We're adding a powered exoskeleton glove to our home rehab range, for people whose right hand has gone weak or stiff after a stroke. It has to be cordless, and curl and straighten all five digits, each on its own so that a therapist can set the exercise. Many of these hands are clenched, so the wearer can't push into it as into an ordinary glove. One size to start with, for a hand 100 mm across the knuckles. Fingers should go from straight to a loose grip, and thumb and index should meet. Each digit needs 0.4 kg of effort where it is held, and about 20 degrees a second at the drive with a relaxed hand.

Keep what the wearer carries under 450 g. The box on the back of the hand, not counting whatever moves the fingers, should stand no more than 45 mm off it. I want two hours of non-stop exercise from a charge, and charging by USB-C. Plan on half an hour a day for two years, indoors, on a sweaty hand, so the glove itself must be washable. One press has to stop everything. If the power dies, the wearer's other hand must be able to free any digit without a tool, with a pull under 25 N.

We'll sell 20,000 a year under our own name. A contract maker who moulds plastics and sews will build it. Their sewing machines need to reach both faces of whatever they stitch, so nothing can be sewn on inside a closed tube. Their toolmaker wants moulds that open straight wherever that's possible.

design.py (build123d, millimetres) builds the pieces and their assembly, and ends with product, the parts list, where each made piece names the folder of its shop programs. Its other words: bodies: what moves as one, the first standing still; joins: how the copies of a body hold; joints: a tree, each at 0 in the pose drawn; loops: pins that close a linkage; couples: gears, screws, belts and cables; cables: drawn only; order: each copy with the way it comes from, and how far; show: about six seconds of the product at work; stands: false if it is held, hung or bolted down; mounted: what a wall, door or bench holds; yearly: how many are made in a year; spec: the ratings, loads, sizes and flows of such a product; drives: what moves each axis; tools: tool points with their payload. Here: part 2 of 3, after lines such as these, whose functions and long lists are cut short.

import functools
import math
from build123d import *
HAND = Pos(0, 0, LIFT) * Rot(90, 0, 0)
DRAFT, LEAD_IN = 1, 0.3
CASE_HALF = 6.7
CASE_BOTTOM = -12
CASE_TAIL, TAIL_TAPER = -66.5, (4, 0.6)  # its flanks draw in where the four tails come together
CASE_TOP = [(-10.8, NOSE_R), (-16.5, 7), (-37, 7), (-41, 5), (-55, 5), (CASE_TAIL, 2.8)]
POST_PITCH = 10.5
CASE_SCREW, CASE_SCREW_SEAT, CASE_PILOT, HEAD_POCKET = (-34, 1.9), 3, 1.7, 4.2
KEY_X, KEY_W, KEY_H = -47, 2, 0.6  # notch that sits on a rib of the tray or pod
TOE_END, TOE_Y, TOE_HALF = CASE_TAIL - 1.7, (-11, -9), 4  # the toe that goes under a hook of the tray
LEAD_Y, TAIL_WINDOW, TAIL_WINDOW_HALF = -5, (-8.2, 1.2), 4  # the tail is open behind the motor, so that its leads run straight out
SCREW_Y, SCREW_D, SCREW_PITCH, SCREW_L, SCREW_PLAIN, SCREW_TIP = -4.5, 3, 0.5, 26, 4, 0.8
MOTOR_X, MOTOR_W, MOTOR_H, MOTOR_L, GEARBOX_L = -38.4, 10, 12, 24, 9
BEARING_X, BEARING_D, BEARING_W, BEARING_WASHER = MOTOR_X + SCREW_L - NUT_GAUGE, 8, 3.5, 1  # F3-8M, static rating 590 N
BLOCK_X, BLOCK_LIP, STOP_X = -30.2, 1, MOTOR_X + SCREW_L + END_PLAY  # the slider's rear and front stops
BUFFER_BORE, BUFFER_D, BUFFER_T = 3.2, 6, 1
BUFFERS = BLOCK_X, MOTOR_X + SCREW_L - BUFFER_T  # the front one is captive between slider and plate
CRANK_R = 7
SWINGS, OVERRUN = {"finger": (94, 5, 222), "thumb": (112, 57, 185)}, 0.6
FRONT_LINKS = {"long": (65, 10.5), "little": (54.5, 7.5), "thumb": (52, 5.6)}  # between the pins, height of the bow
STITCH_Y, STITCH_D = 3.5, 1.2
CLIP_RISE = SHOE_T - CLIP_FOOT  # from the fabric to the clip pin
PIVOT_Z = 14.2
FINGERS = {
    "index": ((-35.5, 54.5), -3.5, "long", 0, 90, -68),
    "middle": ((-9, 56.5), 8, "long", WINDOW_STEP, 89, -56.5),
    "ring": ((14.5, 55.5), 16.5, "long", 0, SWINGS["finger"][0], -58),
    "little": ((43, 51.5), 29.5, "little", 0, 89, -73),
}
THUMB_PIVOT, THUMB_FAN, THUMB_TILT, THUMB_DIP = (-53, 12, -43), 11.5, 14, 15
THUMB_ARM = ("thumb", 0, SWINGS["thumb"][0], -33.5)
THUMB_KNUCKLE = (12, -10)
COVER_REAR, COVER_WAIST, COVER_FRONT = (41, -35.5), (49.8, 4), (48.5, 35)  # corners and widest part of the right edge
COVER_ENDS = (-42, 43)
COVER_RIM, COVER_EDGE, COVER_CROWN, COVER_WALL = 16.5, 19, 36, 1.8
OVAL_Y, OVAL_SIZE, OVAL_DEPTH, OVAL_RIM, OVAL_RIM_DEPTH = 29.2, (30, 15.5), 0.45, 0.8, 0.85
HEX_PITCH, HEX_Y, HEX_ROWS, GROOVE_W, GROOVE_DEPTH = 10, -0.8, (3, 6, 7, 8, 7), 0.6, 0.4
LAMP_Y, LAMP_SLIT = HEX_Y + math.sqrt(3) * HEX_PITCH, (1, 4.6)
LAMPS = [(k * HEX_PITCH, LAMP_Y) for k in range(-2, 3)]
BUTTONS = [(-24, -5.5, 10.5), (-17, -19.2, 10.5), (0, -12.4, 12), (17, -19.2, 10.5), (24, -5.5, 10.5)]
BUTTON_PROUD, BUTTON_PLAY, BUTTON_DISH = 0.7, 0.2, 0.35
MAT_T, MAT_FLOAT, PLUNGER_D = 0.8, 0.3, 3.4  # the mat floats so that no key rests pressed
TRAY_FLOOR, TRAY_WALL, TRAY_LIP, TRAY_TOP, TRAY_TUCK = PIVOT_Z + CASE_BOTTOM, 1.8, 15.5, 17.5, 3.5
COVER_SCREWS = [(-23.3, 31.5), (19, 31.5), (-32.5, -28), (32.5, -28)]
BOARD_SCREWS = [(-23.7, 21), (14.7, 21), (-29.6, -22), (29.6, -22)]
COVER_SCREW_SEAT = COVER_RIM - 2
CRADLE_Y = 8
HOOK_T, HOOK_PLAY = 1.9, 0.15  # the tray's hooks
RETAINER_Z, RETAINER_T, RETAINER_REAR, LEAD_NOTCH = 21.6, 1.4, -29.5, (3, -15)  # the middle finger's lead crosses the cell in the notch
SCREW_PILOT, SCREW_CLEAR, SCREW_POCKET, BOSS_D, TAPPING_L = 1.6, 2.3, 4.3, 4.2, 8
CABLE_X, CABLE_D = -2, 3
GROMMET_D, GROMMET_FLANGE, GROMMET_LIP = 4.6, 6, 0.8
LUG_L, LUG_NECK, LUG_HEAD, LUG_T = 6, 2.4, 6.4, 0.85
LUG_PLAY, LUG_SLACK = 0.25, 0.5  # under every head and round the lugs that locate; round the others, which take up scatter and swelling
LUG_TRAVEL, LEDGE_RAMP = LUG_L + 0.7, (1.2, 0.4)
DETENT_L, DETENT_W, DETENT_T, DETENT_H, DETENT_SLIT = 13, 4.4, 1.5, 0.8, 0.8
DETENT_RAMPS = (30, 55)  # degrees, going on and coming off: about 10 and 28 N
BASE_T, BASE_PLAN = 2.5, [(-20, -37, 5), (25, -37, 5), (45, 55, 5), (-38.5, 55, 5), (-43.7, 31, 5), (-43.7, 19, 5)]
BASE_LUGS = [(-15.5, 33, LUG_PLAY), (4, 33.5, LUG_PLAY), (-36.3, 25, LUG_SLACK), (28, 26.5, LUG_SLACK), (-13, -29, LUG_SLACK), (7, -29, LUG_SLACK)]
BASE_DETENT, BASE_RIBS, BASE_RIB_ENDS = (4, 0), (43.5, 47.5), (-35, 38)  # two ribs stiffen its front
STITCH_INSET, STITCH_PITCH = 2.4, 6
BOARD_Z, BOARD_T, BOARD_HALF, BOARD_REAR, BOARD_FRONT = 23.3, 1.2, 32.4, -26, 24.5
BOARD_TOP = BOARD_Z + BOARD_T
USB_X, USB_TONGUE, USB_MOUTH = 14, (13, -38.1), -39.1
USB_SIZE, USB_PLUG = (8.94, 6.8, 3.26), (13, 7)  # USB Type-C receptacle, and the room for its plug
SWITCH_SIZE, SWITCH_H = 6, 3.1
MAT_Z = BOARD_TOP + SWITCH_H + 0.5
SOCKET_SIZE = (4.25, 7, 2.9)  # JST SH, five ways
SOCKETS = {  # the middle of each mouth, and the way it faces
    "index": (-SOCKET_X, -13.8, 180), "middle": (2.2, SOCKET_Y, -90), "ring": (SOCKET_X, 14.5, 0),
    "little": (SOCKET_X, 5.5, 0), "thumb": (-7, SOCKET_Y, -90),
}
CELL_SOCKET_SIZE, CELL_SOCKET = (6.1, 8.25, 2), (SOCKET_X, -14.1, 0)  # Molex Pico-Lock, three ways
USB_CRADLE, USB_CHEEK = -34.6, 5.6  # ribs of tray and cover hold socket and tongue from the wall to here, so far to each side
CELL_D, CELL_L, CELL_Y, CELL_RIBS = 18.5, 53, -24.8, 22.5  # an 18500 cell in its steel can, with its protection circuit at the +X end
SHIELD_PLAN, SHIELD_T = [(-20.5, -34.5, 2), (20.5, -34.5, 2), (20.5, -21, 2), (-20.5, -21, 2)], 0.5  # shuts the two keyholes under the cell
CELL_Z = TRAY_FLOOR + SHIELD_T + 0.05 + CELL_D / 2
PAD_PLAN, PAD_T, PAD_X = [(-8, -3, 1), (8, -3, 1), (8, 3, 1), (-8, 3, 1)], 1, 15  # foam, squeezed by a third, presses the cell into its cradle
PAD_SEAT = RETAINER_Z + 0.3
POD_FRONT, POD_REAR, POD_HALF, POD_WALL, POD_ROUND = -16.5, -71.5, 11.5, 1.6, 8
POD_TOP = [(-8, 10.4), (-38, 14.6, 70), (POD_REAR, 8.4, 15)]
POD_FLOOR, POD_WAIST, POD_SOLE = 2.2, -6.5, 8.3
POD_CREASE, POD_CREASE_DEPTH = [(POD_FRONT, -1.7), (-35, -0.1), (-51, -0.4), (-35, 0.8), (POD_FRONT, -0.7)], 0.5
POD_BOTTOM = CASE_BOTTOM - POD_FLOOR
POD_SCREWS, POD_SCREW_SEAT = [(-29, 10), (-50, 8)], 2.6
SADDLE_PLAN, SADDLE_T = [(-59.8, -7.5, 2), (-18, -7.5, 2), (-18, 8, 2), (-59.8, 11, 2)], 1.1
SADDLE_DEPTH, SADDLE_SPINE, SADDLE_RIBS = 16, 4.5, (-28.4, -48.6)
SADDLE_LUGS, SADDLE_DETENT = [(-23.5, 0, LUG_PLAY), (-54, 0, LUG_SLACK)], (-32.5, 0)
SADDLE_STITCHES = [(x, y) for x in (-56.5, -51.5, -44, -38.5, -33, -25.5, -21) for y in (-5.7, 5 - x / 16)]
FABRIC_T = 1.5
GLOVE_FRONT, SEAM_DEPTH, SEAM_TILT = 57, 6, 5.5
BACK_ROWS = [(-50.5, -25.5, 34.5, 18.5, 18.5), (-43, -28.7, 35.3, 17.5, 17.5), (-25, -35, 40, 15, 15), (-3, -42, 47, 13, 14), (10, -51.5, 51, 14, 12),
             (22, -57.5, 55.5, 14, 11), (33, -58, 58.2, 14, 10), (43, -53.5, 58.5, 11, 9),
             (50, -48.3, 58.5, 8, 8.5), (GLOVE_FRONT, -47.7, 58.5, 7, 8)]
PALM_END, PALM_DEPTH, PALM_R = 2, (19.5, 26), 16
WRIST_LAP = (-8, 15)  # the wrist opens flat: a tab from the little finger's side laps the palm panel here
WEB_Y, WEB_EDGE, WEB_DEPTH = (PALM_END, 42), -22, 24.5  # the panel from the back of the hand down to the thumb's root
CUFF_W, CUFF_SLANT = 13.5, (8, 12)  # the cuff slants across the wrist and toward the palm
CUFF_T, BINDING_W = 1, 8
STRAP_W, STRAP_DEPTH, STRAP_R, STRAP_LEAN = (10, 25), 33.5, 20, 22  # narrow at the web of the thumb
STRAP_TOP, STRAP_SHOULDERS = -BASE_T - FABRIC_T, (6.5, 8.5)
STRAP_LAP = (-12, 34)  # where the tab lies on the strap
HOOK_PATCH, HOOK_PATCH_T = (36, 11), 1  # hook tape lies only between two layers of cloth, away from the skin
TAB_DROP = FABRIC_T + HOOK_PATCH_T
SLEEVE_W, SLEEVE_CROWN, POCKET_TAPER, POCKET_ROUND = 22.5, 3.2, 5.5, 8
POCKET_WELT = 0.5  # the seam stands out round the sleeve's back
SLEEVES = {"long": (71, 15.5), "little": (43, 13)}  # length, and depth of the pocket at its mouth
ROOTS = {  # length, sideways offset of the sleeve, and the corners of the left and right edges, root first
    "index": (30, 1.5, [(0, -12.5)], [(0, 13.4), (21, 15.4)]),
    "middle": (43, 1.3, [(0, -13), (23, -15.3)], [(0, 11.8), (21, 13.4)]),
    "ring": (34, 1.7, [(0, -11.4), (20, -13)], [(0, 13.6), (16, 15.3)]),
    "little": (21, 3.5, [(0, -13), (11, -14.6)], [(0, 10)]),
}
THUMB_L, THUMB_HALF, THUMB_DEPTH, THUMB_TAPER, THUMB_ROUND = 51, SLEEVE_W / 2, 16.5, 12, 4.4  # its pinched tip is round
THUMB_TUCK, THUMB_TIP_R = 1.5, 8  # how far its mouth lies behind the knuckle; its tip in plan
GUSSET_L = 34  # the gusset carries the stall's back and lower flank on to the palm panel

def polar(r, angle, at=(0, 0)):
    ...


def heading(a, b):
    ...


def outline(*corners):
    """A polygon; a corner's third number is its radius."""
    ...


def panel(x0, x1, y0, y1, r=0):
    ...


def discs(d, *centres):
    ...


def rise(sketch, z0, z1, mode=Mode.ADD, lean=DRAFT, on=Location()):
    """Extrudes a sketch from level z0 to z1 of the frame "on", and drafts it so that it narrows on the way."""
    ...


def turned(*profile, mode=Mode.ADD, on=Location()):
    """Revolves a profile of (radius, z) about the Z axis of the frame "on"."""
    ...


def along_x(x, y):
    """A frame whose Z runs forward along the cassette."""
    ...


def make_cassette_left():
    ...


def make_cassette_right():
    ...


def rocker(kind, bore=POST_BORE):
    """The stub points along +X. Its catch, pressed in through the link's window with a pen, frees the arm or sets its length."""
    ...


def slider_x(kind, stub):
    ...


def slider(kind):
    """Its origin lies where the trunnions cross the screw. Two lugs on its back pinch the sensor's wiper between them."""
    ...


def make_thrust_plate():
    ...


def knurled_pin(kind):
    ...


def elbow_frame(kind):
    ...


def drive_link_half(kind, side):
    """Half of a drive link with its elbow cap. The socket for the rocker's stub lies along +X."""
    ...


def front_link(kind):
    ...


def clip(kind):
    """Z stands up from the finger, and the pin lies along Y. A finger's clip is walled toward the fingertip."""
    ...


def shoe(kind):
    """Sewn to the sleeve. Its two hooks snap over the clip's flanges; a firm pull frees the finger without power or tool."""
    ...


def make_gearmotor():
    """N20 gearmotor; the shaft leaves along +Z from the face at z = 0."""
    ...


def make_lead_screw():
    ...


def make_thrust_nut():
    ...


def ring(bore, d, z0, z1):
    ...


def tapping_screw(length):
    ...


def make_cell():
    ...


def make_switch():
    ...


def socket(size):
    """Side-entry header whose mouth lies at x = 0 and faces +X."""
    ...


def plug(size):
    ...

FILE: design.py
def make_usb_socket():
    """Its mouth lies at z = 0 and faces -Z."""
    width, depth, height = USB_SIZE
    with BuildPart() as usb:
        with BuildSketch():
            RectangleRounded(width, height, 1.3)
        extrude(amount=depth)
        rise(panel(0.3 - width / 2, width / 2 - 0.3, 0.35 - height / 2, height / 2 - 0.35, 1.1), 0, 6.2, Mode.SUBTRACT, 0)
        rise(panel(-3.35, 3.35, -0.35, 0.35), 1.7, 6.3, lean=0)
    return usb.part


def make_grommet():
    """Its groove, from z = 0 inward, takes a wall."""
    bore, neck, flange, groove = CABLE_D / 2, GROMMET_D / 2, GROMMET_FLANGE / 2, TRAY_WALL + 0.1
    with BuildPart() as grommet:
        turned((bore, -GROMMET_LIP), (flange - 0.4, -GROMMET_LIP), (flange, -0.3), (flange, 0), (neck, 0), (neck, groove),
               (flange, groove), (flange, groove + GROMMET_LIP), (bore, groove + GROMMET_LIP))
    return grommet.part


# ---------------------------------------------------------------- where the digits stand

UPRIGHT = Rot(-90, 0, 0)  # stands a piece that is drawn with Z up into an arm's frame


def finger_frame(name):
    (x, y), fan = FINGERS[name][:2]
    return Pos(x, y, PIVOT_Z) * Rot(0, 0, 90 - fan) * Rot(90, 0, 0)


def footprint(name, back, front, half):
    """A strip along a finger's cassette, in plan."""
    (x, y), fan = FINGERS[name][:2]
    return Pos(x, y) * Rot(0, 0, 90 - fan) * panel(back, front, -half, half)


THUMB_FRAME = Pos(*THUMB_PIVOT) * Rot(0, -THUMB_TILT, 0) * Rot(0, 0, 90 + THUMB_FAN) * Rot(0, THUMB_DIP, 0)
SADDLE_FRAME = THUMB_FRAME * Pos(0, POD_BOTTOM) * UPRIGHT


class Digit:
    """The frames of one digit's pieces, worked out along its linkage."""

    def __init__(self, number, name):
        self.number, self.name, self.drive = number, name, "thumb" if name == "thumb" else "finger"
        _, self.shut, lag = SWINGS[self.drive]
        if name == "thumb":
            self.frame, knuckle = HAND * THUMB_FRAME, THUMB_KNUCKLE
            self.kind, extension, self.stub, front = THUMB_ARM
        else:
            (_, y), fan, self.kind, extension, self.stub, front = FINGERS[name]
            self.frame = HAND * finger_frame(name)
            knuckle = ((GLOVE_FRONT - y) / math.cos(math.radians(fan)), -PIVOT_Z - BASE_T)
        link = Rot(0, 0, self.stub) * Pos(extension, 0)
        elbow = tuple((link * elbow_frame(self.kind)).position)[:2]
        pin = polar(FRONT_LINKS[self.kind][0], front, elbow)
        lift = heading(knuckle, pin) - math.degrees(math.asin(CLIP_RISE / math.dist(knuckle, pin)))
        crank, nut = polar(CRANK_R, self.stub + lag), (slider_x(self.drive, self.stub), SCREW_Y)
        self.rocker, self.link = self.frame * Rot(0, 0, self.stub), self.frame * link
        self.crank, self.slider = self.frame * Pos(*crank), self.frame * Pos(*nut)
        self.push = self.slider * Rot(0, 0, heading(nut, crank))
        self.elbow = self.frame * Pos(*elbow) * Rot(0, 0, front)
        self.clip = self.frame * Pos(*pin) * Rot(0, 0, lift)
        self.knuckle, self.lift = self.frame * Pos(*knuckle) * Rot(0, 0, lift), lift
        self.motor, self.bearing = (self.frame * along_x(x, SCREW_Y) for x in (MOTOR_X, BEARING_X))
        self.posts = [self.frame, self.frame * Pos(-POST_PITCH, 0), self.elbow]
        if name != "thumb":
            self.sleeve = self.knuckle * Pos(ROOTS[name][0], 0, ROOTS[name][1])


DIGITS = [Digit(k + 1, name) for k, name in enumerate([*FINGERS, "thumb"])]
*LONG, LITTLE, THUMB = DIGITS


# ---------------------------------------------------------------- lugs and detents, on a base whose face lies at z = 0

def lug_windows(lugs, depth):
    """The openings under the lugs' heads."""
    with BuildPart() as windows:
        for x, y, _ in lugs:
            for way in (1, -1):
                rise(panel(x - LUG_L / 2 - 0.05, x + LUG_L / 2 + 0.05, y + way * LUG_NECK / 2, y + way * (LUG_HEAD / 2 + 0.1)),
                     LUG_T + LUG_PLAY, -depth, lean=-0.6)
    return windows.part


def add_lugs(lugs, depth):
    for x, y, _ in lugs:
        head = Pos(x, y) * panel(-LUG_L / 2, LUG_L / 2, -LUG_HEAD / 2, LUG_HEAD / 2)
        rise(head, 0, 2 * LUG_T + LUG_PLAY - LEAD_IN, lean=0)
        rise(head, 2 * LUG_T + LUG_PLAY - LEAD_IN, 2 * LUG_T + LUG_PLAY, lean=45)
    add(lug_windows(lugs, depth), mode=Mode.SUBTRACT)


def keyhole(play, depth):
    """About its seated lug: sunk from inside for the head, and open where the head comes in, with lead-ins to the slot and onto the ledges."""
    neck, head, (run, drop) = LUG_NECK / 2 + play, LUG_HEAD / 2 + play, LEDGE_RAMP
    back, mouth, end = -LUG_L / 2 - play, LUG_TRAVEL - LUG_L / 2 - LUG_SLACK, LUG_TRAVEL + LUG_L / 2 + LUG_SLACK
    edge = [(back, neck), (mouth - 0.8, neck), (mouth, neck + 0.8), (mouth, head), (end, head)]
    with BuildPart() as hole:
        rise(outline(*edge, *((x, -y) for x, y in edge[::-1])), 0, LUG_T, lean=0)
        rise(outline((back, LUG_T), (mouth - run, LUG_T), (mouth, LUG_T - drop), (end, LUG_T - drop), (end, depth), (back, depth)),
             -head, head, lean=0, on=Rot(90, 0, 0))
    return hole.part


def detent_barb():
    """Its section along the way of sliding, about the middle of its top."""
    on, off = (DETENT_H / math.tan(math.radians(angle)) for angle in DETENT_RAMPS)
    return [(-0.3 - on, 0), (0.3 + off, 0), (0.3, DETENT_H), (-0.3, DETENT_H)]


def detent_room(at):
    """The tongue and the slit round it, in plan."""
    half = DETENT_W / 2 + DETENT_SLIT
    return Pos(*at) * panel(-DETENT_L, 1 + DETENT_SLIT, -half, half, 0.4)


def detent_hollow(at, depth):
    """The room under the tongue, into which it bends."""
    with BuildPart() as hollow:
        rise(detent_room(at), -DETENT_T, -depth, lean=-0.6)
    return hollow.part


def add_detent(at):
    """A spring tongue, cut free in the base, with a barb at its end."""
    tongue = Pos(*at) * panel(-DETENT_L - 1, 1, -DETENT_W / 2, DETENT_W / 2)
    rise(detent_room(at) - tongue, 0, -DETENT_T - 0.1, Mode.SUBTRACT, 0)
    rise(outline(*detent_barb()), -DETENT_W / 2, DETENT_W / 2, lean=0, on=Pos(*at) * Rot(90, 0, 0))


def detent_notch():
    """The section of the notch in which the barb rests."""
    (x0, _), (x1, _), (x2, z), _ = detent_barb()
    return outline((x0 - 0.3, 0), (x1, 0), (x2 - (x1 - x2) / 3, z * 4 / 3), (x0, z * 4 / 3))


def key_rib():
    """The section of the rib that a cassette's notch drops onto, along X and up from the floor."""
    half, top = KEY_W / 2 - 0.12, KEY_H - 0.1
    return outline((-half, -0.5), (half, -0.5), (half, top - 0.2), (half - 0.3, top), (0.3 - half, top), (-half, top - 0.2))


# ---------------------------------------------------------------- housing

def cover_outline(sides=0, ends=0):
    """The cover in plan, drawn in by so much at its sides and at its ends."""
    (x0, y0), (x1, y1), (x2, y2) = COVER_REAR, COVER_WAIST, COVER_FRONT
    rear, waist, front = (x0 - 0.85 * sides, y0 + 0.9 * ends), (x1 - sides, y1), (x2 - sides, y2 - 0.75 * ends)
    left = lambda p: (-p[0], p[1])
    with BuildSketch() as plan:
        with BuildLine():
            ThreePointArc(left(rear), (0, COVER_ENDS[0] + ends), rear)
            ThreePointArc(rear, waist, front)
            ThreePointArc(front, (0, COVER_ENDS[1] - ends), left(front))
            ThreePointArc(left(front), left(waist), left(rear))
        make_face()
        fillet(plan.vertices(), max(4.5 - ends, 1))
    return plan.sketch


def dome_point(across, along):
    """A point of the cover's outer face; across and along run from -1 to 1 between its edges."""
    (x0, y0), (x1, _), (x2, y2) = COVER_REAR, COVER_WAIST, COVER_FRONT
    half = (x1 - 0.4) * (1 - along**2) + (x2 + x0) / 2 * along**2 + (x2 - x0) / 2 * along
    rear, front = (end + (corner - end) * across**2 for end, corner in zip(COVER_ENDS, (y0, y2)))
    fall_across = 0.45 * across**2 + 0.55 * across**10
    fall_along = 0.25 * (along + 0.15) ** 2 + 0.17 * along**6
    height = COVER_EDGE + (COVER_CROWN - COVER_EDGE) * (1 - fall_across) * (1 - fall_along)
    return Vector(across * half, (front + rear) / 2 + along * (front - rear) / 2, height)


def dome_normal(across, along):
    here = dome_point(across, along)
    return (dome_point(across + 0.001, along) - here).cross(dome_point(across, along + 0.001) - here).normalized()


def dome_plane(x, y):
    """The plane that touches the cover's outer face above a point."""
    across = along = 0
    for _ in range(20):
        here = dome_point(across, along)
        across, along = across + (x - here.X) / COVER_WAIST[0], along + (y - here.Y) / COVER_ENDS[1]
    return Plane(dome_point(across, along), z_dir=dome_normal(across, along))


@functools.cache
def dome(depth=0):
    """All that lies more than this depth under the cover's outer face."""
    steps = [1.06 * math.sin(k * math.pi / 30) / math.sin(0.4 * math.pi) for k in range(-12, 13)]
    face = Face.make_surface_from_array_of_points([[dome_point(s, t) - dome_normal(s, t) * depth for s in steps] for t in steps], tol=0.01)
    return Solid.extrude(face, (0, 0, -2 * COVER_CROWN))


def honeycomb():
    """The grooves in the cover: whole cells ahead of the buttons, and a loose zigzag on each flank."""
    side = HEX_PITCH / math.sqrt(3)
    corner = lambda row, column, k: polar(side, 30 + 60 * k, (column * HEX_PITCH, HEX_Y + row * 1.5 * side))
    walls = [(row, column - (count - 1) / 2, k) for row, count in enumerate(HEX_ROWS) for column in range(count) for k in range(6)]
    walls = [w for w in walls if w[0] < len(HEX_ROWS) - 1 or w[2] > 1]
    walls += [(1, -4.5, 4), (1, -3.5, 2), (1, -3.5, 3), (0, -3, 2), (0, -3, 3), (1, 4.5, 3), (1, 3.5, 5), (1, 3.5, 4), (0, 3, 5), (0, 3, 4)]
    lines = {}
    for row, column, k in walls:
        a, b = corner(row, column, k), corner(row, column, k + 1)
        lines[round((a[0] + b[0]) / 2, 3), round((a[1] + b[1]) / 2, 3)] = heading(a, b)
    with BuildSketch() as grooves:
        with Locations([Pos(*middle) * Rot(0, 0, angle) for middle, angle in lines.items()]):
            Rectangle(side + GROOVE_W * math.tan(math.radians(30)), GROOVE_W)
        with Locations((0, OVAL_Y)):
            Ellipse(OVAL_SIZE[0] / 2 + 1.3, OVAL_SIZE[1] / 2 + 1.3, mode=Mode.SUBTRACT)
        add(panel(-15, 15, OVAL_Y + 1, COVER_ENDS[1]), mode=Mode.SUBTRACT)
    return [face for face in grooves.sketch.faces() if face.area > 1]


def under_dome(sketch, z, depth, lean):
    """A post that hangs from the cover's wall down to level z, and widens toward the wall."""
    with BuildPart() as post:
        rise(sketch, z, COVER_CROWN, lean=-lean)
        add(dome(depth), mode=Mode.INTERSECT)
    return post.part


def sunk(faces, depth):
    """The metal of the mould that sinks these faces so deep into the cover."""
    with BuildPart() as stamp:
        extrude([face.moved(Pos(0, 0, COVER_EDGE)) for face in faces], COVER_CROWN, dir=(0, 0, 1))
        add(dome().moved(Pos(0, 0, -depth)), mode=Mode.SUBTRACT)
    return stamp.part


def rear_wall_y(x, inset):
    sag = COVER_REAR[1] - COVER_ENDS[0]
    radius = COVER_REAR[0] ** 2 / (2 * sag) + sag / 2
    return COVER_ENDS[0] + radius - math.sqrt((radius - inset) ** 2 - x**2)


TRAY_INSET = COVER_WALL + 0.2
GROMMET_AT = Pos(CABLE_X, rear_wall_y(CABLE_X, TRAY_INSET) - 0.05, COVER_RIM) * Rot(-90, 0, 0)
USB_Z = BOARD_Z - USB_SIZE[2] / 2


def cover_notches():
    """Where the cassettes, the cable and the charging plug pass through the cover's skirt."""
    top = [(x, y + 0.15) for x, y in CASE_TOP[:2]]
    envelope = outline((0, 0), (0, top[0][1]), *top, (-24, top[1][1]), (-24, 0))
    with BuildPart() as notches:
        for name in FINGERS:
            with BuildPart(mode=Mode.PRIVATE) as notch:
                rise(footprint(name, -23, -1, CASE_HALF + 0.3), COVER_RIM - 1, COVER_CROWN)
                rise(envelope, -10, 10, Mode.INTERSECT, 0, finger_frame(name))
            add(notch.part)
        rise(discs(GROMMET_FLANGE + 0.1), -4, 1, lean=0, on=GROMMET_AT)
        half = USB_PLUG[0] / 2
        rise(outline((-half - 0.15, COVER_RIM - 1), (half + 0.15, COVER_RIM - 1),
                     (half, USB_Z + USB_PLUG[1] / 2, 2.5), (-half, USB_Z + USB_PLUG[1] / 2, 2.5)),
             -USB_TONGUE[1] - 0.5, 3 - COVER_ENDS[0], lean=0, on=Pos(USB_X, 0) * Rot(90, 0, 0))
    return notches.part


def cover_body(inset):
    with BuildPart() as body:
        rise(cover_outline(inset, inset), COVER_RIM - bool(inset), COVER_CROWN + 1)
        add(dome(inset), mode=Mode.INTERSECT)
    return body.part


def button_holes():
    with BuildPart() as holes:
        for x, y, d in BUTTONS:
            rise(discs(d + 2 * BUTTON_PLAY + 0.2, (x, y)), MAT_Z, COVER_CROWN + 1, lean=0.7)
    return holes.part


def make_cover():
    with BuildSketch() as oval:
        with Locations((0, OVAL_Y)):
            Ellipse(OVAL_SIZE[0] / 2, OVAL_SIZE[1] / 2)
    with BuildSketch() as oval_rim:
        with Locations((0, OVAL_Y)):
            Ellipse(OVAL_SIZE[0] / 2 + 0.3, OVAL_SIZE[1] / 2 + 0.3)
            Ellipse(OVAL_SIZE[0] / 2 + 0.3 - OVAL_RIM, OVAL_SIZE[1] / 2 + 0.3 - OVAL_RIM, mode=Mode.SUBTRACT)
    with BuildSketch() as slits:
        with Locations(*LAMPS):
            SlotOverall(LAMP_SLIT[1], LAMP_SLIT[0], rotation=90)
    with BuildPart() as cover:
        add(cover_body(0))
        add(cover_body(COVER_WALL), mode=Mode.SUBTRACT)
        for x in (USB_X - USB_CHEEK, USB_X + USB_CHEEK):  # keep the board's tongue down in the tray's cradle
            add(under_dome(panel(x - 0.5, x + 0.5, rear_wall_y(x, COVER_WALL - 0.5), USB_CRADLE), BOARD_TOP + 0.1, 1, DRAFT))
        add(cover_notches(), mode=Mode.SUBTRACT)
        add(under_dome(discs(BOSS_D - 0.2, *COVER_SCREWS), COVER_RIM, 1, 0.7))
        add([under_dome(discs(d + 2 * BUTTON_PLAY + 2.2, (x, y)), MAT_Z + MAT_T + MAT_FLOAT, 1, DRAFT) for x, y, d in BUTTONS])
        add(button_holes(), mode=Mode.SUBTRACT)
        rise(discs(SCREW_PILOT + 0.05, *COVER_SCREWS), COVER_RIM, COVER_RIM + 9, Mode.SUBTRACT, 0.55)
        rise(slits.sketch, BOARD_TOP, COVER_CROWN, Mode.SUBTRACT, 0)
        add(sunk(oval_rim.sketch.faces(), OVAL_RIM_DEPTH), mode=Mode.SUBTRACT)
        add(sunk(oval.sketch.faces(), OVAL_DEPTH), mode=Mode.SUBTRACT)
        add(sunk(honeycomb(), GROOVE_DEPTH), mode=Mode.SUBTRACT)
    return cover.part


def key_hollows():
    """Each key is hollow round the plunger that stands on its switch."""
    with BuildPart() as hollows:
        for x, y, d in BUTTONS:
            roof = dome_plane(x, y).origin.Z + BUTTON_PROUD - 3.2
            rise(discs(d - 3.4, (x, y)), MAT_Z, roof)
            rise(discs(PLUNGER_D, (x, y)), roof, MAT_Z, Mode.SUBTRACT)
    return hollows.part


def make_button_mat():
    with BuildSketch() as web:
        for (x0, y0, _), (x1, y1, _) in zip(BUTTONS, BUTTONS[1:]):
            with Locations(Pos((x0 + x1) / 2, (y0 + y1) / 2) * Rot(0, 0, heading((x0, y0), (x1, y1)))):
                Rectangle(math.dist((x0, y0), (x1, y1)), 6)
        for x, y, d in BUTTONS:
            add(discs(d + 2.4, (x, y)))
    with BuildPart() as mat:
        rise(web.sketch, MAT_Z, MAT_Z + MAT_T, lean=0)
        for x, y, d in BUTTONS:
            face = dome_plane(x, y).offset(BUTTON_PROUD)
            with BuildPart(mode=Mode.PRIVATE) as key:
                rise(discs(d + 0.1, (x, y)), MAT_Z + MAT_T, COVER_CROWN + 3, lean=0.7)
                split(bisect_by=face, keep=Keep.BOTTOM)
                fillet(key.faces().filter_by(GeomType.PLANE).sort_by(Axis.Z)[-1].edges(), 0.6)
                rise(discs(0.55 * d), 0, -BUTTON_DISH, Mode.SUBTRACT, 45, face.location)
            add(key.part)
            rise(discs(PLUNGER_D - 0.4, (x, y)), MAT_Z, BOARD_TOP + SWITCH_H)
        add(key_hollows(), mode=Mode.SUBTRACT)
    return mat.part


def tray_body(wall, z0, z1):
    """The tray's bowl between two levels: below the lip that enters the cover, its sides tuck in toward the floor."""
    with BuildPart() as body:
        for z in (z0, TRAY_LIP, z1):
            inset = TRAY_INSET + wall + (TRAY_TOP - z) * math.tan(math.radians(1.5 * DRAFT))
            with BuildSketch(Plane.XY.offset(z)):
                add(cover_outline(inset + TRAY_TUCK * max(1 - z / TRAY_LIP, 0), inset))
        loft(ruled=True)
    return body.part

def tray_notches():
    """The beds of the four cassettes, and the slot for the grommet."""
    with BuildPart() as notches:
        for name in FINGERS:
            rise(footprint(name, CASE_TAIL, 0, CASE_HALF + 0.08), TRAY_FLOOR, TRAY_TOP + 1, lean=-0.6)
        rise(discs(GROMMET_D) + panel(-GROMMET_D / 2, GROMMET_D / 2, -3, 0), -1, 3, lean=0, on=GROMMET_AT)
    return notches.part


def tray_keyholes():
    with BuildPart() as holes:
        add([keyhole(play, TRAY_FLOOR).moved(Pos(x, y)) for x, y, play in BASE_LUGS])
    return holes.part


def tray_hollows():
    """All that is open from below: the hollow screw towers, the detent's notch, and the windows under the hooks."""
    with BuildPart() as hollows:
        rise(discs(SCREW_POCKET + 0.4, *COVER_SCREWS), 0, COVER_SCREW_SEAT, lean=0.7)
        rise(discs(2.4, *BOARD_SCREWS), 0, RETAINER_Z - 8.5, lean=0.7)
        rise(detent_notch(), -DETENT_W / 2 - 0.2, DETENT_W / 2 + 0.2, lean=0, on=Pos(*BASE_DETENT) * Rot(90, 0, 0))
        for name in FINGERS:
            rise(footprint(name, TOE_END - 0.25, CASE_TAIL - 0.1, TOE_HALF + 0.15), 0, PIVOT_Z + TOE_Y[1] + HOOK_PLAY, lean=0.6)
    return hollows.part


def usb_cradle():
    """Three ribs on the tray's rear wall: one under the charging socket, and one under the board's tongue on each side of it."""
    with BuildPart() as ribs:
        for x, top in ((USB_X - USB_CHEEK, BOARD_Z), (USB_X, BOARD_Z - USB_SIZE[2]), (USB_X + USB_CHEEK, BOARD_Z)):
            rise(panel(x - 0.7, x + 0.7, rear_wall_y(x, TRAY_INSET + 1.2), USB_CRADLE), TRAY_FLOOR - 0.5, top - 0.1, lean=0.6)
    return ribs.part


def make_tray():
    with BuildPart() as fittings:
        for x in (-CELL_RIBS, CELL_RIBS):  # the cell's cradle
            rise(panel(x - 0.7, x + 0.7, COVER_ENDS[0], CELL_Y + CELL_D / 2 + 0.6), 1, CELL_Z - 4, lean=0.7)
        rise(discs(CELL_D + 0.04, (CELL_Y, CELL_Z)), -CELL_L / 2, CELL_L / 2, Mode.SUBTRACT, 0, Plane.YZ.location)
        rise(panel(-50, 50, CRADLE_Y - 0.7, CRADLE_Y + 0.7), 1, 10, lean=0.7)
        for name in FINGERS:  # hooks over the cassettes' toes
            rise(footprint(name, TOE_END - 0.2 - HOOK_T, CASE_TAIL - 0.2, TOE_HALF), 1, PIVOT_Z + TOE_Y[1] + HOOK_PLAY + HOOK_T)
        for a, b in zip(BOARD_SCREWS, COVER_SCREWS):  # webs between the towers
            rise(panel(0, math.dist(a, b), -0.8, 0.8), 1, TRAY_LIP, lean=0.7, on=Pos(*a) * Rot(0, 0, heading(a, b)))
        rise(discs(7.2, *COVER_SCREWS), 1, COVER_RIM, lean=0.7)
        rise(discs(BOSS_D + 0.5, *BOARD_SCREWS), 1, RETAINER_Z, lean=0.7)
        add(tray_body(1, 0.5, COVER_CROWN), mode=Mode.INTERSECT)
    with BuildPart() as tray:
        add(tray_body(0, 0, TRAY_TOP))
        chamfer(tray.faces().sort_by(Axis.Z)[0].edges(), 0.8)
        add(tray_body(TRAY_WALL, TRAY_FLOOR, TRAY_TOP + 1), mode=Mode.SUBTRACT)
        fillet(tray.faces().filter_by(Plane.XY).sort_by(Axis.Z)[1].edges(), 0.8)
        add([fittings.part, usb_cradle()])
        add([tray_notches(), tray_hollows(), tray_keyholes()], mode=Mode.SUBTRACT)
        for name in FINGERS:
            rise(key_rib(), 1 - CASE_HALF, CASE_HALF - 1, lean=0, on=finger_frame(name) * Pos(KEY_X, CASE_BOTTOM))
        rise(discs(SCREW_CLEAR, *COVER_SCREWS), 0, COVER_RIM, Mode.SUBTRACT, 0)
        rise(discs(SCREW_PILOT, *BOARD_SCREWS), RETAINER_Z, RETAINER_Z - 6.5, Mode.SUBTRACT, 0)
    return tray.part


def make_housing_base():
    """Its stitches lie in a groove round the rim. The housing slides on across the hand, square to the pull of the arms."""
    inward = lambda by: offset(outline(*BASE_PLAN), -by, mode=Mode.PRIVATE)
    seam = inward(STITCH_INSET).wire()
    count = round(seam.length / STITCH_PITCH)
    with BuildPart() as base:
        rise(outline(*BASE_PLAN), -BASE_T, 0)
        rise(inward(STITCH_INSET - 0.9) - inward(STITCH_INSET + 0.9), 0, -0.5, Mode.SUBTRACT)
        rise(discs(STITCH_D, *(tuple(seam @ (k / count))[:2] for k in range(count))), -BASE_T, 0, Mode.SUBTRACT, 0)
        for y in BASE_RIBS:
            rise(panel(*BASE_RIB_ENDS, y - 0.6, y + 0.6, 0.4), 0, TRAY_FLOOR - LUG_PLAY)
        add(detent_hollow(BASE_DETENT, BASE_T), mode=Mode.SUBTRACT)
        add_lugs(BASE_LUGS, BASE_T)
        add_detent(BASE_DETENT)
    return base.part


def pad_seats():
    """The two shallow pockets in the retainer, over the cell."""
    with BuildPart() as seats:
        for x in (-PAD_X, PAD_X):
            rise(Pos(x, CELL_Y) * offset(outline(*PAD_PLAN), 0.3, mode=Mode.PRIVATE), RETAINER_Z, PAD_SEAT)
    return seats.part


def make_retainer():
    """Keeps the four cassettes on their keys and the cell in its cradle, and carries the board."""
    (half, end), x, top = LEAD_NOTCH, SOCKETS["middle"][0], RETAINER_Z + RETAINER_T
    plan = outline((-BOARD_HALF, BOARD_REAR, 1), (-27, BOARD_REAR), (-24.5, RETAINER_REAR), (x - half, RETAINER_REAR, 1), (x - half, end, half - 0.1),
                   (x + half, end, half - 0.1), (x + half, RETAINER_REAR, 1), (24.5, RETAINER_REAR), (27, BOARD_REAR),
                   (BOARD_HALF, BOARD_REAR, 1), (BOARD_HALF, -17.5, 1), (25, -17.5, 6), (25, BOARD_FRONT, 3),
                   (-BOARD_HALF, BOARD_FRONT, 3), (-BOARD_HALF, CRADLE_Y + 3), (-37, CRADLE_Y + 3, 1),
                   (-37, CRADLE_Y - 1.5, 1), (-BOARD_HALF, CRADLE_Y - 1.5))
    with BuildPart() as retainer:
        rise(plan, RETAINER_Z, top)
        add(pad_seats(), mode=Mode.SUBTRACT)
        rise(panel(-36, 24, CRADLE_Y - 0.6, CRADLE_Y + 0.6), RETAINER_Z, PIVOT_Z + CASE_TOP[3][1])
        rise(discs(BOSS_D + 0.8, *BOARD_SCREWS), top, BOARD_Z)
        rise(discs(2.4, *[b[:2] for b in BUTTONS[1:4]], (-22, -5.5), (22, -5.5), (-PAD_X, CELL_Y + 1), (PAD_X, CELL_Y + 1)), top, BOARD_Z)
        rise(panel(1 - BOARD_HALF, 24, CRADLE_Y - 0.6, CRADLE_Y + 0.6), top, BOARD_Z)  # the board backs the rib that bears on the cassettes
        rise(discs(SCREW_CLEAR, *BOARD_SCREWS), RETAINER_Z, BOARD_Z, Mode.SUBTRACT, 0)
    return retainer.part


def board_corners():
    half, end = USB_TONGUE[0] / 2, USB_TONGUE[1]
    return [(-BOARD_HALF, BOARD_REAR, 2), (USB_X - half, BOARD_REAR, 1), (USB_X - half, end, 1),
            (USB_X + half, end, 1), (USB_X + half, BOARD_REAR, 1),
            (BOARD_HALF, BOARD_REAR, 2), (BOARD_HALF, BOARD_FRONT, 2), (-BOARD_HALF, BOARD_FRONT, 2)]


def make_board():
    with BuildPart() as board:
        rise(outline(*board_corners()), 0, BOARD_T, lean=0)
        rise(discs(2.2, *BOARD_SCREWS), 0, BOARD_T, Mode.SUBTRACT, 0)
    return board.part


def socket_at(x, y, facing):
    return HAND * Pos(x, y, BOARD_TOP) * Rot(0, 0, facing)


# ---------------------------------------------------------------- thumb pod

POD_GROMMET_AT = along_x(POD_REAR - 0.1, LEAD_Y)


def pod_body(wall):
    """The pod's right half, less a wall: a rounded back on a bevelled sole."""
    with BuildSketch() as back:
        add(outline(*POD_TOP, (POD_REAR, -30), (POD_TOP[0][0], -30)))
        if wall:
            offset(amount=-wall, kind=Kind.INTERSECTION)
    low = POD_BOTTOM + wall * POD_FLOOR / POD_WALL
    sole = outline((low, 0), (low + 0.14, POD_SOLE - 0.62 * wall), (POD_WAIST + 1 + 0.2 * wall, POD_HALF + 0.45 - wall),
                   (20, POD_HALF + 0.45), (20, 0))
    with BuildPart() as body:
        rise(back.sketch, 0, POD_HALF - wall)
        fillet(body.faces().sort_by(Axis.Z)[-1].edges().filter_by(lambda e: e.center().Y > -20 and e.center().X < -9), POD_ROUND - wall)
        rise(sole, POD_REAR - 1, 0, Mode.INTERSECT, 0, Plane.YZ.location)
        rise(outline((POD_REAR - 1, -7), (POD_REAR + 4 + wall / 2, low - 1),
                     (POD_FRONT - wall, low - 1), (POD_FRONT - wall, 8.5 - wall / 2),
                     (POD_FRONT - 4 - wall, 17), (POD_REAR - 1, 17)), 0, POD_HALF + 1, Mode.INTERSECT)
    return body.part


def pod_mouth():
    """Where the cassette's nose leaves the pod."""
    return panel(POD_FRONT - 3, POD_FRONT + 1, CASE_BOTTOM, CASE_TOP[1][1] + 0.1)


def lug_slots():
    """The right half of the keyholes in the pod's sole, and of the detent's notch."""
    with BuildPart() as slots:
        add([keyhole(play, POD_FLOOR + 1).moved(Pos(x, POD_BOTTOM) * UPRIGHT) for x, _, play in SADDLE_LUGS])
        rise(Pos(SADDLE_DETENT[0], POD_BOTTOM) * (detent_notch() + panel(-1.2, 0.5, -0.5, 0.1)), 0, DETENT_W / 2 + 0.2, lean=0)
        split(bisect_by=Plane.XY)
    return slots.part


def pod_half(side):
    with BuildPart() as fittings:
        rise(discs(5.8, *POD_SCREWS), 0, POD_HALF, lean=-0.5)
        for x in (-25, -56):
            rise(panel(x - 0.5, x + 0.5, POD_BOTTOM, 4), CASE_HALF + 0.05, POD_HALF, lean=-DRAFT)
        rise(Pos(KEY_X, CASE_BOTTOM) * key_rib(), 0, POD_HALF, lean=-0.5)
        add(pod_body(0.8), mode=Mode.INTERSECT)
    with BuildPart() as half:
        add(pod_body(0))
        add(pod_body(POD_WALL), mode=Mode.SUBTRACT)
        add(fittings.part)
        rise(pod_mouth(), 0, CASE_HALF + 0.1, Mode.SUBTRACT)
        add(lug_slots(), mode=Mode.SUBTRACT)
        rise(discs(GROMMET_D), -1, 3, Mode.SUBTRACT, 0, POD_GROMMET_AT)
        rise(outline(*POD_CREASE), POD_HALF, POD_HALF - POD_CREASE_DEPTH, Mode.SUBTRACT, 0)
        if side > 0:
            rise(discs(SCREW_PILOT, *POD_SCREWS), 0, 6.5, Mode.SUBTRACT, 0)
        else:
            rise(discs(SCREW_CLEAR, *POD_SCREWS), 0, POD_HALF, Mode.SUBTRACT, 0)
            rise(discs(HEAD_POCKET, *POD_SCREWS), POD_SCREW_SEAT, POD_HALF, Mode.SUBTRACT, -0.5)
            mirror(about=Plane.XY, mode=Mode.REPLACE)
    return half.part


def under_saddle(grow):
    """The edge of the hand, on which the pod's base sits."""
    return [hand_form(side, -grow).moved(SADDLE_FRAME.inverse() * SEAM) for side in (1, -1)]


def saddle_flanks():
    """The room above the thin flanges through which it is sewn, on both sides of its spine and ribs."""
    with BuildSketch() as plan:
        add(outline(*SADDLE_PLAN))
        add(panel(-70, 0, -SADDLE_SPINE, SADDLE_SPINE), mode=Mode.SUBTRACT)
        for x in SADDLE_RIBS:
            add(panel(x - 0.6, x + 0.6, -20, 20), mode=Mode.SUBTRACT)
    with BuildPart() as flanks:
        rise(plan.sketch, 0, -SADDLE_DEPTH)
        add(under_saddle(SADDLE_T), mode=Mode.SUBTRACT)
    return flanks.part


def make_pod_base():
    """A saddle that is sewn to the ball of the thumb. The pod slides onto it from the wrist."""
    with BuildPart() as base:
        rise(outline(*SADDLE_PLAN), 0, -SADDLE_DEPTH)
        add([*under_saddle(0), saddle_flanks()], mode=Mode.SUBTRACT)
        add(detent_hollow(SADDLE_DETENT, SADDLE_DEPTH), mode=Mode.SUBTRACT)
        add_lugs(SADDLE_LUGS, SADDLE_DEPTH)
        add_detent(SADDLE_DETENT)
        rise(discs(STITCH_D, *SADDLE_STITCHES), 0, -SADDLE_DEPTH, Mode.SUBTRACT, 0)
    return base.part


# ---------------------------------------------------------------- glove

SEAM = Pos(0, GLOVE_FRONT, -BASE_T) * Rot(SEAM_TILT, 0, 0) * Pos(0, -GLOVE_FRONT, -SEAM_DEPTH)  # the plane between back and palm


def back_row(y):
    """A row of the glove at any Y, on a smooth curve through the given ones."""
    y = min(max(y, BACK_ROWS[0][0]), GLOVE_FRONT)
    k = max(i for i, row in enumerate(BACK_ROWS[:-1]) if row[0] <= y)
    before, a, b, after = (BACK_ROWS[min(max(i, 0), len(BACK_ROWS) - 1)] for i in range(k - 1, k + 3))
    span = b[0] - a[0]
    t = (y - a[0]) / span
    slope = lambda p, q, i: (q[i] - p[i]) / (q[0] - p[0]) * span
    return [(1 - t) ** 2 * ((1 + 2 * t) * a[i] + t * slope(before, b, i)) + t**2 * ((3 - 2 * t) * b[i] + (t - 1) * slope(a, after, i))
            for i in range(1, 5)]


def back_height(y):
    return SEAM_DEPTH + (GLOVE_FRONT - max(y, BACK_ROWS[1][0])) * math.tan(math.radians(SEAM_TILT))


def palm_height(y):
    share = (min(max(y, BACK_ROWS[1][0]), BACK_ROWS[5][0]) - BACK_ROWS[1][0]) / (PALM_END - BACK_ROWS[1][0])
    return PALM_DEPTH[0] + (PALM_DEPTH[1] - PALM_DEPTH[0]) * share


def web_shoulder(y):
    """The width of the web's curve, which brings its lower edge along the gusset and round onto the stall's upper flank."""
    knuckle = Plane((HAND * SEAM).inverse() * THUMB.knuckle)
    back, flank = ((normal.dot(knuckle.origin) + out - normal.Y * y + normal.Z * WEB_DEPTH) / normal.X
                   for normal, out in ((knuckle.y_dir, 0.8), (knuckle.z_dir, THUMB_HALF + 0.5)))
    edge = (back + flank) / 2 + math.hypot(back - flank, THUMB_ROUND) / 2
    return (edge - back_row(y)[0]) / (1 - math.sqrt(1 - (WEB_DEPTH / palm_height(y)) ** 2))


@functools.cache
def hand_form(side, wall, past=0, span=None, drop=0, shoulder=None):
    """The hand's back (side 1) or its palm (side -1), less a wall and deeper by the drop; it runs past both ends of its span by so much."""
    (y0, y1), step = span or (BACK_ROWS[0][0], GLOVE_FRONT if side > 0 else PALM_END), 3 if shoulder else 5
    with BuildPart() as form:
        for y in (y0 + k * step for k in range(-2, round((y1 - y0) / step) + 3)):
            left, right, left_r, right_r = back_row(y)
            inset = [wall * math.hypot(1, b - a) for a, b in zip(back_row(y - 0.5), back_row(y + 0.5))]
            height = (back_height(y) if side > 0 else palm_height(y)) + drop - wall
            if side < 0:
                left_r = right_r = PALM_R + 2.5 * (palm_height(y) - PALM_DEPTH[0])
            if shoulder:
                left_r = shoulder(y)
            with BuildSketch(Plane.XZ.offset(-y)):
                with BuildLine():
                    EllipticalCenterArc((right - right_r, 0), right_r - inset[1], height, start_angle=0, arc_size=90 * side)
                    EllipticalCenterArc((left + left_r, 0), left_r - inset[0], height, start_angle=90 * side, arc_size=90 * side)
                    Line((right - right_r, side * height), (left + left_r, side * height))
                    Line((left + inset[0], 0), (right - inset[1], 0))
                make_face()
        loft()
        rise(panel(-100, 100, y0 - past, y1 + past), -50, 50, Mode.INTERSECT, 0)
    return form.part


PANELS = {  # side of the hand, span along it, drop and left shoulder of the form; where it is trimmed across the hand and below
    "back": (1, (None, 0), (-100, 100), -50),
    "palm": (-1, (None, 0), (-100, WRIST_LAP[1]), -50),
    "wrist tab": (-1, (None, TAB_DROP), (WRIST_LAP[0], 100), -50),
    "thumb web": (-1, (WEB_Y, 0, web_shoulder), (-100, WEB_EDGE), -WEB_DEPTH),
}


def glove_room(name):
    side, form, _, _ = PANELS[name]
    return hand_form(side, FABRIC_T, 2, *form)


def glove_panel(name):
    side, form, across, below = PANELS[name]
    with BuildPart() as cloth:
        add(hand_form(side, 0, 0, *form))
        add(glove_room(name), mode=Mode.SUBTRACT)
        rise(panel(*across, -100, 100), below, 50, Mode.INTERSECT, 0)
    return cloth.part


def cuff_line(grow):
    """The cuff's way round the wrist, so far outside the panels: from the tab's edge over the back to the palm panel."""
    y, left, right, _, _ = BACK_ROWS[0]
    left, right, low, high = left - grow, right + grow, -PALM_DEPTH[0] - grow, back_height(y) + grow
    left_r, right_r = (high - low) / 2 - 0.02, (high - low + TAB_DROP) / 2 - 0.02
    return [(WRIST_LAP[0], low - TAB_DROP), (right, low - TAB_DROP, right_r), (right, high, right_r),
            (left, high, left_r), (left, low, left_r), (WRIST_LAP[0] + 1, low)]


def cuff_plane():
    """The slanted plane of the cuff's edge toward the arm."""
    y, left, right, _, _ = BACK_ROWS[0]
    across, down = (math.tan(math.radians(angle)) for angle in CUFF_SLANT)
    return Plane(((left + right) / 2, (back_height(y) - PALM_DEPTH[0]) / 2, 0), z_dir=(across, down, 1)).offset(CUFF_W / 2)


def cuff_band(layer, width):
    """Elastic tape round the wrist, open under the palm; +Z points up the arm."""
    with BuildPart() as cuff:
        rise(outline(*cuff_line(layer * CUFF_T), *cuff_line((layer - 1) * CUFF_T)[::-1]), -CUFF_W - 3, CUFF_W + 3, lean=0)
        split(bisect_by=cuff_plane(), keep=Keep.BOTTOM)
        split(bisect_by=cuff_plane().offset(-width), keep=Keep.TOP)
    return cuff.part


STRAP_ENDS = back_row(GLOVE_FRONT)[0] + FABRIC_T, back_row(GLOVE_FRONT)[1] - FABRIC_T  # inside the back panel's rim


def strap_line(inset):
    """The strap's ends and corners, so far inside its outer face: from under the base it comes round the index knuckle, and leans in."""
    top, low, slope = STRAP_TOP - inset, inset - STRAP_DEPTH, math.tan(math.radians(STRAP_LEAN))
    radius = STRAP_SHOULDERS[0]
    x, y = polar(radius - inset, 180 + STRAP_LEAN, (STRAP_ENDS[0] + radius, STRAP_TOP - radius))
    return [(0, top), (x - (top - y) * slope, top, radius - inset), (x + (y - low) * slope, low, STRAP_R - inset), (STRAP_LAP[1], low)]


def tab_line(inset):
    """The tab comes round the little finger's side from under the base, and a hook patch on its end sets the strap to the hand."""
    right, top, low = STRAP_ENDS[1] - inset, STRAP_TOP - inset, inset - STRAP_DEPTH - TAB_DROP
    return [(STRAP_LAP[0], low), (right, low, STRAP_R - inset), (right, top, STRAP_SHOULDERS[1] - inset), (0, top)]


def strap(line):
    """Its straight front edge lies at z = 0."""
    left, right = STRAP_ENDS
    with BuildPart() as band:
        rise(outline(*line(0), *line(FABRIC_T)[::-1]), 0, STRAP_W[1] + 1, lean=0)
        split(bisect_by=Plane((left, 0, STRAP_W[0]), z_dir=(STRAP_W[0] - STRAP_W[1], 0, right - left)), keep=Keep.BOTTOM)
    return band.part


def patch_corners():
    x, y = HOOK_PATCH[0] / 2, HOOK_PATCH[1] / 2
    return [(-x, -y, 2), (x, -y, 2), (x, y, 2), (-x, y, 2)]


def make_hook_patch():
    with BuildPart() as patch:
        rise(outline(*patch_corners()), 0, HOOK_PATCH_T, lean=0)
    return patch.part


def patch_places():
    """One on the palm strap, and two side by side on the heel of the palm."""
    y = PALM_END - 1.5 - HOOK_PATCH[0] / 2
    slope = heading((y, -palm_height(y)), (PALM_END, -PALM_DEPTH[1]))
    return [Pos(sum(STRAP_LAP) / 2, GLOVE_FRONT - 1.5 - HOOK_PATCH[1] / 2, -STRAP_DEPTH),
            *(SEAM * Pos(sum(WRIST_LAP) / 2 + way * (HOOK_PATCH[1] + 0.4) / 2, y, -palm_height(y)) * Rot(slope, 0, 0) * Rot(0, 0, 90)
              for way in (-1, 1))]


def rounded_form(plan, height, radius, taper=0, wall=0):
    """A pad of this outline, less a wall. It is so high at x = 0, falls by the taper and has a rounded edge."""
    with BuildPart() as form:
        with BuildSketch():
            add(plan)
            if wall:
                offset(amount=-wall, kind=Kind.INTERSECTION)
        extrude(amount=height + 2)
        top = Plane((0, 0, height), z_dir=(math.sin(math.radians(taper)), 0, math.cos(math.radians(taper)))).offset(-wall)
        split(bisect_by=top, keep=Keep.BOTTOM)
        crown = form.faces().filter_by(top).sort_by(Axis.Z)[-1]
        fillet(crown.edges().sort_by(Axis.X)[1:], radius - wall)
    return form.part


def shaped_panel(*form):
    """Cloth drawn over a rounded pad, and trimmed at x = 0."""
    with BuildPart() as cloth:
        add(rounded_form(*form))
        add(rounded_form(*form, wall=FABRIC_T), mode=Mode.SUBTRACT)
        rise(panel(0, 100, -20, 20), -1, 30, Mode.INTERSECT, 0)
    return cloth.part


def sleeve_plan(kind, grow=0):
    half, length = SLEEVE_W / 2 + grow, SLEEVES[kind][0] + grow
    return outline((-6, -half), (length, -half, half - 0.7), (length, half, half - 0.7), (-6, half))


def sleeve_back_form(kind):
    return sleeve_plan(kind), SLEEVE_CROWN, SLEEVE_CROWN - 0.2, 0


def pocket_form(kind):
    return sleeve_plan(kind, POCKET_WELT), SLEEVES[kind][1], POCKET_ROUND, POCKET_TAPER


def thumb_plan(inset=0):
    half, length, r = THUMB_HALF - inset, THUMB_L - 2 * inset, THUMB_TIP_R - inset
    return outline((-6, -half), (length, -half, r), (length, half, r), (-6, half))


def thumb_upper_form():
    return thumb_plan(), THUMB_DEPTH, THUMB_ROUND, THUMB_TAPER


def thumb_lower_form():
    return thumb_plan(POCKET_WELT), SLEEVE_CROWN, SLEEVE_CROWN - 0.2, 0


# The stall's frame lies in its seam, with Z toward the nail; the gusset's has Z back along the thumb and Y toward the nail.
STALL = THUMB.knuckle * Rot(0, 0, THUMB_TAPER) * Pos(-THUMB_TUCK, THUMB_TUCK * math.tan(math.radians(THUMB_TAPER)) - THUMB_DEPTH) * UPRIGHT
GUSSET = THUMB.knuckle * Rot(0, -90, 0)


def gusset_line(inset):
    """Across the thumb's back and round its lower flank, so far inside the outer face."""
    low = inset - THUMB_HALF
    return [(THUMB_HALF - THUMB_ROUND, -inset), (low, -inset, THUMB_ROUND - inset), (low, 2 - THUMB_DEPTH)]


def gusset_edges():
    """The planes that it lies behind: of its seam with the stall, of its seam with web and palm panel, and of its free edge."""
    mouth = Plane(GUSSET.inverse() * STALL * Rot(0, 90, 0))
    web = Plane(GUSSET.inverse() * HAND * SEAM * Pos(0, 0, -WEB_DEPTH))
    free = Plane((0, -THUMB_ROUND, GUSSET_L), z_dir=(0, -GUSSET_L, THUMB_DEPTH - 2 - THUMB_ROUND))
    return mouth, web, free


def make_thumb_gusset():
    with BuildPart() as gusset:
        rise(outline(*gusset_line(0), *gusset_line(FABRIC_T)[::-1]), -THUMB_DEPTH, GUSSET_L, lean=0)
        for plane in gusset_edges():
            split(bisect_by=plane, keep=Keep.BOTTOM)
    return gusset.part


def root_corners(name):
    """The strip from the knuckle to the sleeve. It flares into the webs; +Y is its left."""
    length, shift, left, right = ROOTS[name]
    skew = math.tan(math.radians(FINGERS[name][1]))
    edges = []
    for way, edge in ((-1, left), (1, right)):
        side = shift + way * SLEEVE_W / 2
        corners = [(edge[0][1] * skew, edge[0][1])]
        if len(edge) > 1:
            x, z = edge[1]
            corners += [(x, z), (x + 2.5, side + 0.15 * (z - side), 6)]
        edges.append(corners + [(length, side)])
    return [(c[0], -c[1], *c[2:]) for c in edges[0] + edges[1][::-1]]


def finger_root(name):
    with BuildPart() as strip:
        rise(outline(*root_corners(name)), 0, FABRIC_T, lean=0)
    return strip.part


def make_cell_pad():
    with BuildPart() as foam:
        rise(outline(*PAD_PLAN), 0, PAD_T, lean=0)
    return foam.part


def make_cell_shield():
    with BuildPart() as sheet:
        rise(outline(*SHIELD_PLAN), 0, SHIELD_T, lean=0)
    return sheet.part


# ---------------------------------------------------------------- pieces that come in sizes or in pairs

def make_rocker():
    return rocker("finger")


def make_thumb_rocker():
    return rocker("thumb")


def make_slider():
    return slider("finger")


def make_thumb_slider():
    return slider("thumb")


def make_long_link_left():
    return drive_link_half("long", -1)


def make_long_link_right():
    return drive_link_half("long", 1)


def make_little_link_left():
    return drive_link_half("little", -1)


def make_little_link_right():
    return drive_link_half("little", 1)


def make_thumb_link_left():
    return drive_link_half("thumb", -1)


def make_thumb_link_right():
    return drive_link_half("thumb", 1)


def make_long_front_link():
    return front_link("long")


def make_little_front_link():
    return front_link("little")


def make_thumb_front_link():
    return front_link("thumb")


def make_finger_clip():
    return clip("finger")


def make_thumb_clip():
    return clip("thumb")


def make_finger_shoe():
    return shoe("finger")


def make_thumb_shoe():
    return shoe("thumb")


def make_pod_left():
    return pod_half(-1)


def make_pod_right():
    return pod_half(1)


def make_back_panel():
    return glove_panel("back")


def make_palm_panel():
    return glove_panel("palm")


def make_wrist_tab():
    return glove_panel("wrist tab")


def make_thumb_web():
    return glove_panel("thumb web")


def make_cuff():
    return cuff_band(1, CUFF_W)


def make_cuff_binding():
    return cuff_band(2, BINDING_W)


def make_long_sleeve_back():
    return shaped_panel(*sleeve_back_form("long"))


def make_little_sleeve_back():
    return shaped_panel(*sleeve_back_form("little"))


def make_long_pocket():
    return shaped_panel(*pocket_form("long"))


def make_little_pocket():
    return shaped_panel(*pocket_form("little"))


def make_thumb_upper_panel():
    return shaped_panel(*thumb_upper_form())


def make_thumb_lower_panel():
    return shaped_panel(*thumb_lower_form())


def make_index_root():
    return finger_root("index")


def make_middle_root():
    return finger_root("middle")


def make_ring_root():
    return finger_root("ring")


def make_little_root():
    return finger_root("little")


def make_palm_strap():
    return strap(strap_line)


def make_strap_tab():
    return strap(tab_line)


def make_crank_pin():
    return knurled_pin("crank")


def make_clip_pin():
    return knurled_pin("clip")


FLIP = Rot(180, 0, 0)
USB_AT = HAND * Pos(USB_X, USB_MOUTH, USB_Z) * UPRIGHT


def placed(piece, places):
    return [place * piece for place in places]


if __name__ == "__main__":
    tapping = tapping_screw(TAPPING_L)
    assembly = Compound(children=[
        HAND * SEAM * make_back_panel(),  # Back panel-1
        HAND * SEAM * make_palm_panel(),  # Palm panel-1
        HAND * SEAM * make_wrist_tab(),  # Wrist tab-1
        HAND * SEAM * make_thumb_web(),  # Thumb web-1
        HAND * SEAM * Pos(0, BACK_ROWS[0][0], 0) * Rot(90, 0, 0) * make_cuff(),  # Cuff-1
        HAND * SEAM * Pos(0, BACK_ROWS[0][0], 0) * Rot(90, 0, 0) * make_cuff_binding(),  # Cuff binding-1
        *placed(make_hook_patch(), [HAND * at * FLIP for at in patch_places()]),  # Hook patch
        HAND * Pos(0, GLOVE_FRONT, 0) * Rot(90, 0, 0) * make_palm_strap(),  # Palm strap-1
        HAND * Pos(0, GLOVE_FRONT, 0) * Rot(90, 0, 0) * make_strap_tab(),  # Strap tab-1
        DIGITS[0].knuckle * Pos(0, -FABRIC_T) * UPRIGHT * make_index_root(),  # Index root-1
        DIGITS[1].knuckle * Pos(0, -FABRIC_T) * UPRIGHT * make_middle_root(),  # Middle root-1
        DIGITS[2].knuckle * Pos(0, -FABRIC_T) * UPRIGHT * make_ring_root(),  # Ring root-1
        LITTLE.knuckle * Pos(0, -FABRIC_T) * UPRIGHT * make_little_root(),  # Little root-1
        *placed(make_long_sleeve_back(), [d.sleeve * Pos(0, -SLEEVE_CROWN) * UPRIGHT for d in LONG]),  # Long sleeve back
        *placed(make_long_pocket(), [d.sleeve * Pos(0, -SLEEVE_CROWN) * UPRIGHT * FLIP for d in LONG]),  # Long pocket
        LITTLE.sleeve * Pos(0, -SLEEVE_CROWN) * UPRIGHT * make_little_sleeve_back(),  # Little sleeve back-1
        LITTLE.sleeve * Pos(0, -SLEEVE_CROWN) * UPRIGHT * FLIP * make_little_pocket(),  # Little pocket-1
        STALL * make_thumb_upper_panel(),  # Thumb upper panel-1
        STALL * FLIP * make_thumb_lower_panel(),  # Thumb lower panel-1
        GUSSET * make_thumb_gusset(),  # Thumb gusset-1
        *placed(make_finger_shoe(), [d.clip * UPRIGHT for d in DIGITS[:4]]),  # Finger shoe
        THUMB.clip * UPRIGHT * make_thumb_shoe(),  # Thumb shoe-1
        HAND * make_housing_base(),  # Housing base-1
        HAND * SADDLE_FRAME * make_pod_base(),  # Pod base-1
        HAND * make_tray(),  # Tray-1
        HAND * make_retainer(),  # Retainer-1
        HAND * make_cover(),  # Cover-1
        HAND * make_button_mat(),  # Button mat-1
        HAND * Pos(0, 0, BOARD_Z) * make_board(),  # Board-1
        *placed(make_switch(), [HAND * Pos(x, y, BOARD_TOP) for x, y, _ in BUTTONS]),  # Tact switch
        *placed(socket(SOCKET_SIZE), [socket_at(*SOCKETS[d.name]) for d in DIGITS]),  # Drive socket

        *placed(plug(SOCKET_SIZE), [socket_at(*SOCKETS[d.name]) for d in DIGITS]),  # Drive plug
        socket_at(*CELL_SOCKET) * socket(CELL_SOCKET_SIZE),  # Cell socket-1
        socket_at(*CELL_SOCKET) * plug(CELL_SOCKET_SIZE),  # Cell plug-1
        USB_AT * make_usb_socket(),  # USB socket-1
        HAND * Pos(0, 0, TRAY_FLOOR) * make_cell_shield(),  # Cell shield-1
        HAND * Pos(0, CELL_Y, CELL_Z) * make_cell(),  # Cell-1
        *placed(make_cell_pad(), [HAND * Pos(x, CELL_Y, PAD_SEAT - PAD_T) for x in (-PAD_X, PAD_X)]),  # Cell pad
        *placed(make_grommet(), [HAND * GROMMET_AT, THUMB.frame * POD_GROMMET_AT]),  # Grommet
        THUMB.frame * make_pod_left(),  # Pod left-1
        THUMB.frame * make_pod_right(),  # Pod right-1
        *placed(make_cassette_left(), [d.frame for d in DIGITS]),  # Cassette left
        *placed(make_cassette_right(), [d.frame for d in DIGITS]),  # Cassette right
        *placed(make_gearmotor(), [d.motor for d in DIGITS]),  # Gearmotor
        *placed(make_lead_screw(), [d.motor for d in DIGITS]),  # Lead screw
        *placed(ring(SCREW_D + 0.2, BEARING_D, 0, BEARING_WASHER), [d.bearing for d in DIGITS]),  # Bearing outer ring
        *placed(ring(SCREW_D, BEARING_D - 0.2, BEARING_WASHER + 0.02, BEARING_W), [d.bearing for d in DIGITS]),  # Bearing inner ring
        *placed(make_thrust_nut(), [d.bearing * Pos(0, 0, BEARING_W) for d in DIGITS]),  # Thrust nut
        *placed(ring(BUFFER_BORE, BUFFER_D, 0, BUFFER_T), [d.frame * along_x(x, SCREW_Y) for d in DIGITS for x in BUFFERS]),  # Buffer
        *placed(make_thrust_plate(), [d.frame * along_x(STOP_X, 0) for d in DIGITS]),  # Thrust plate
        *placed(make_slider(), [d.slider for d in DIGITS[:4]]),  # Slider
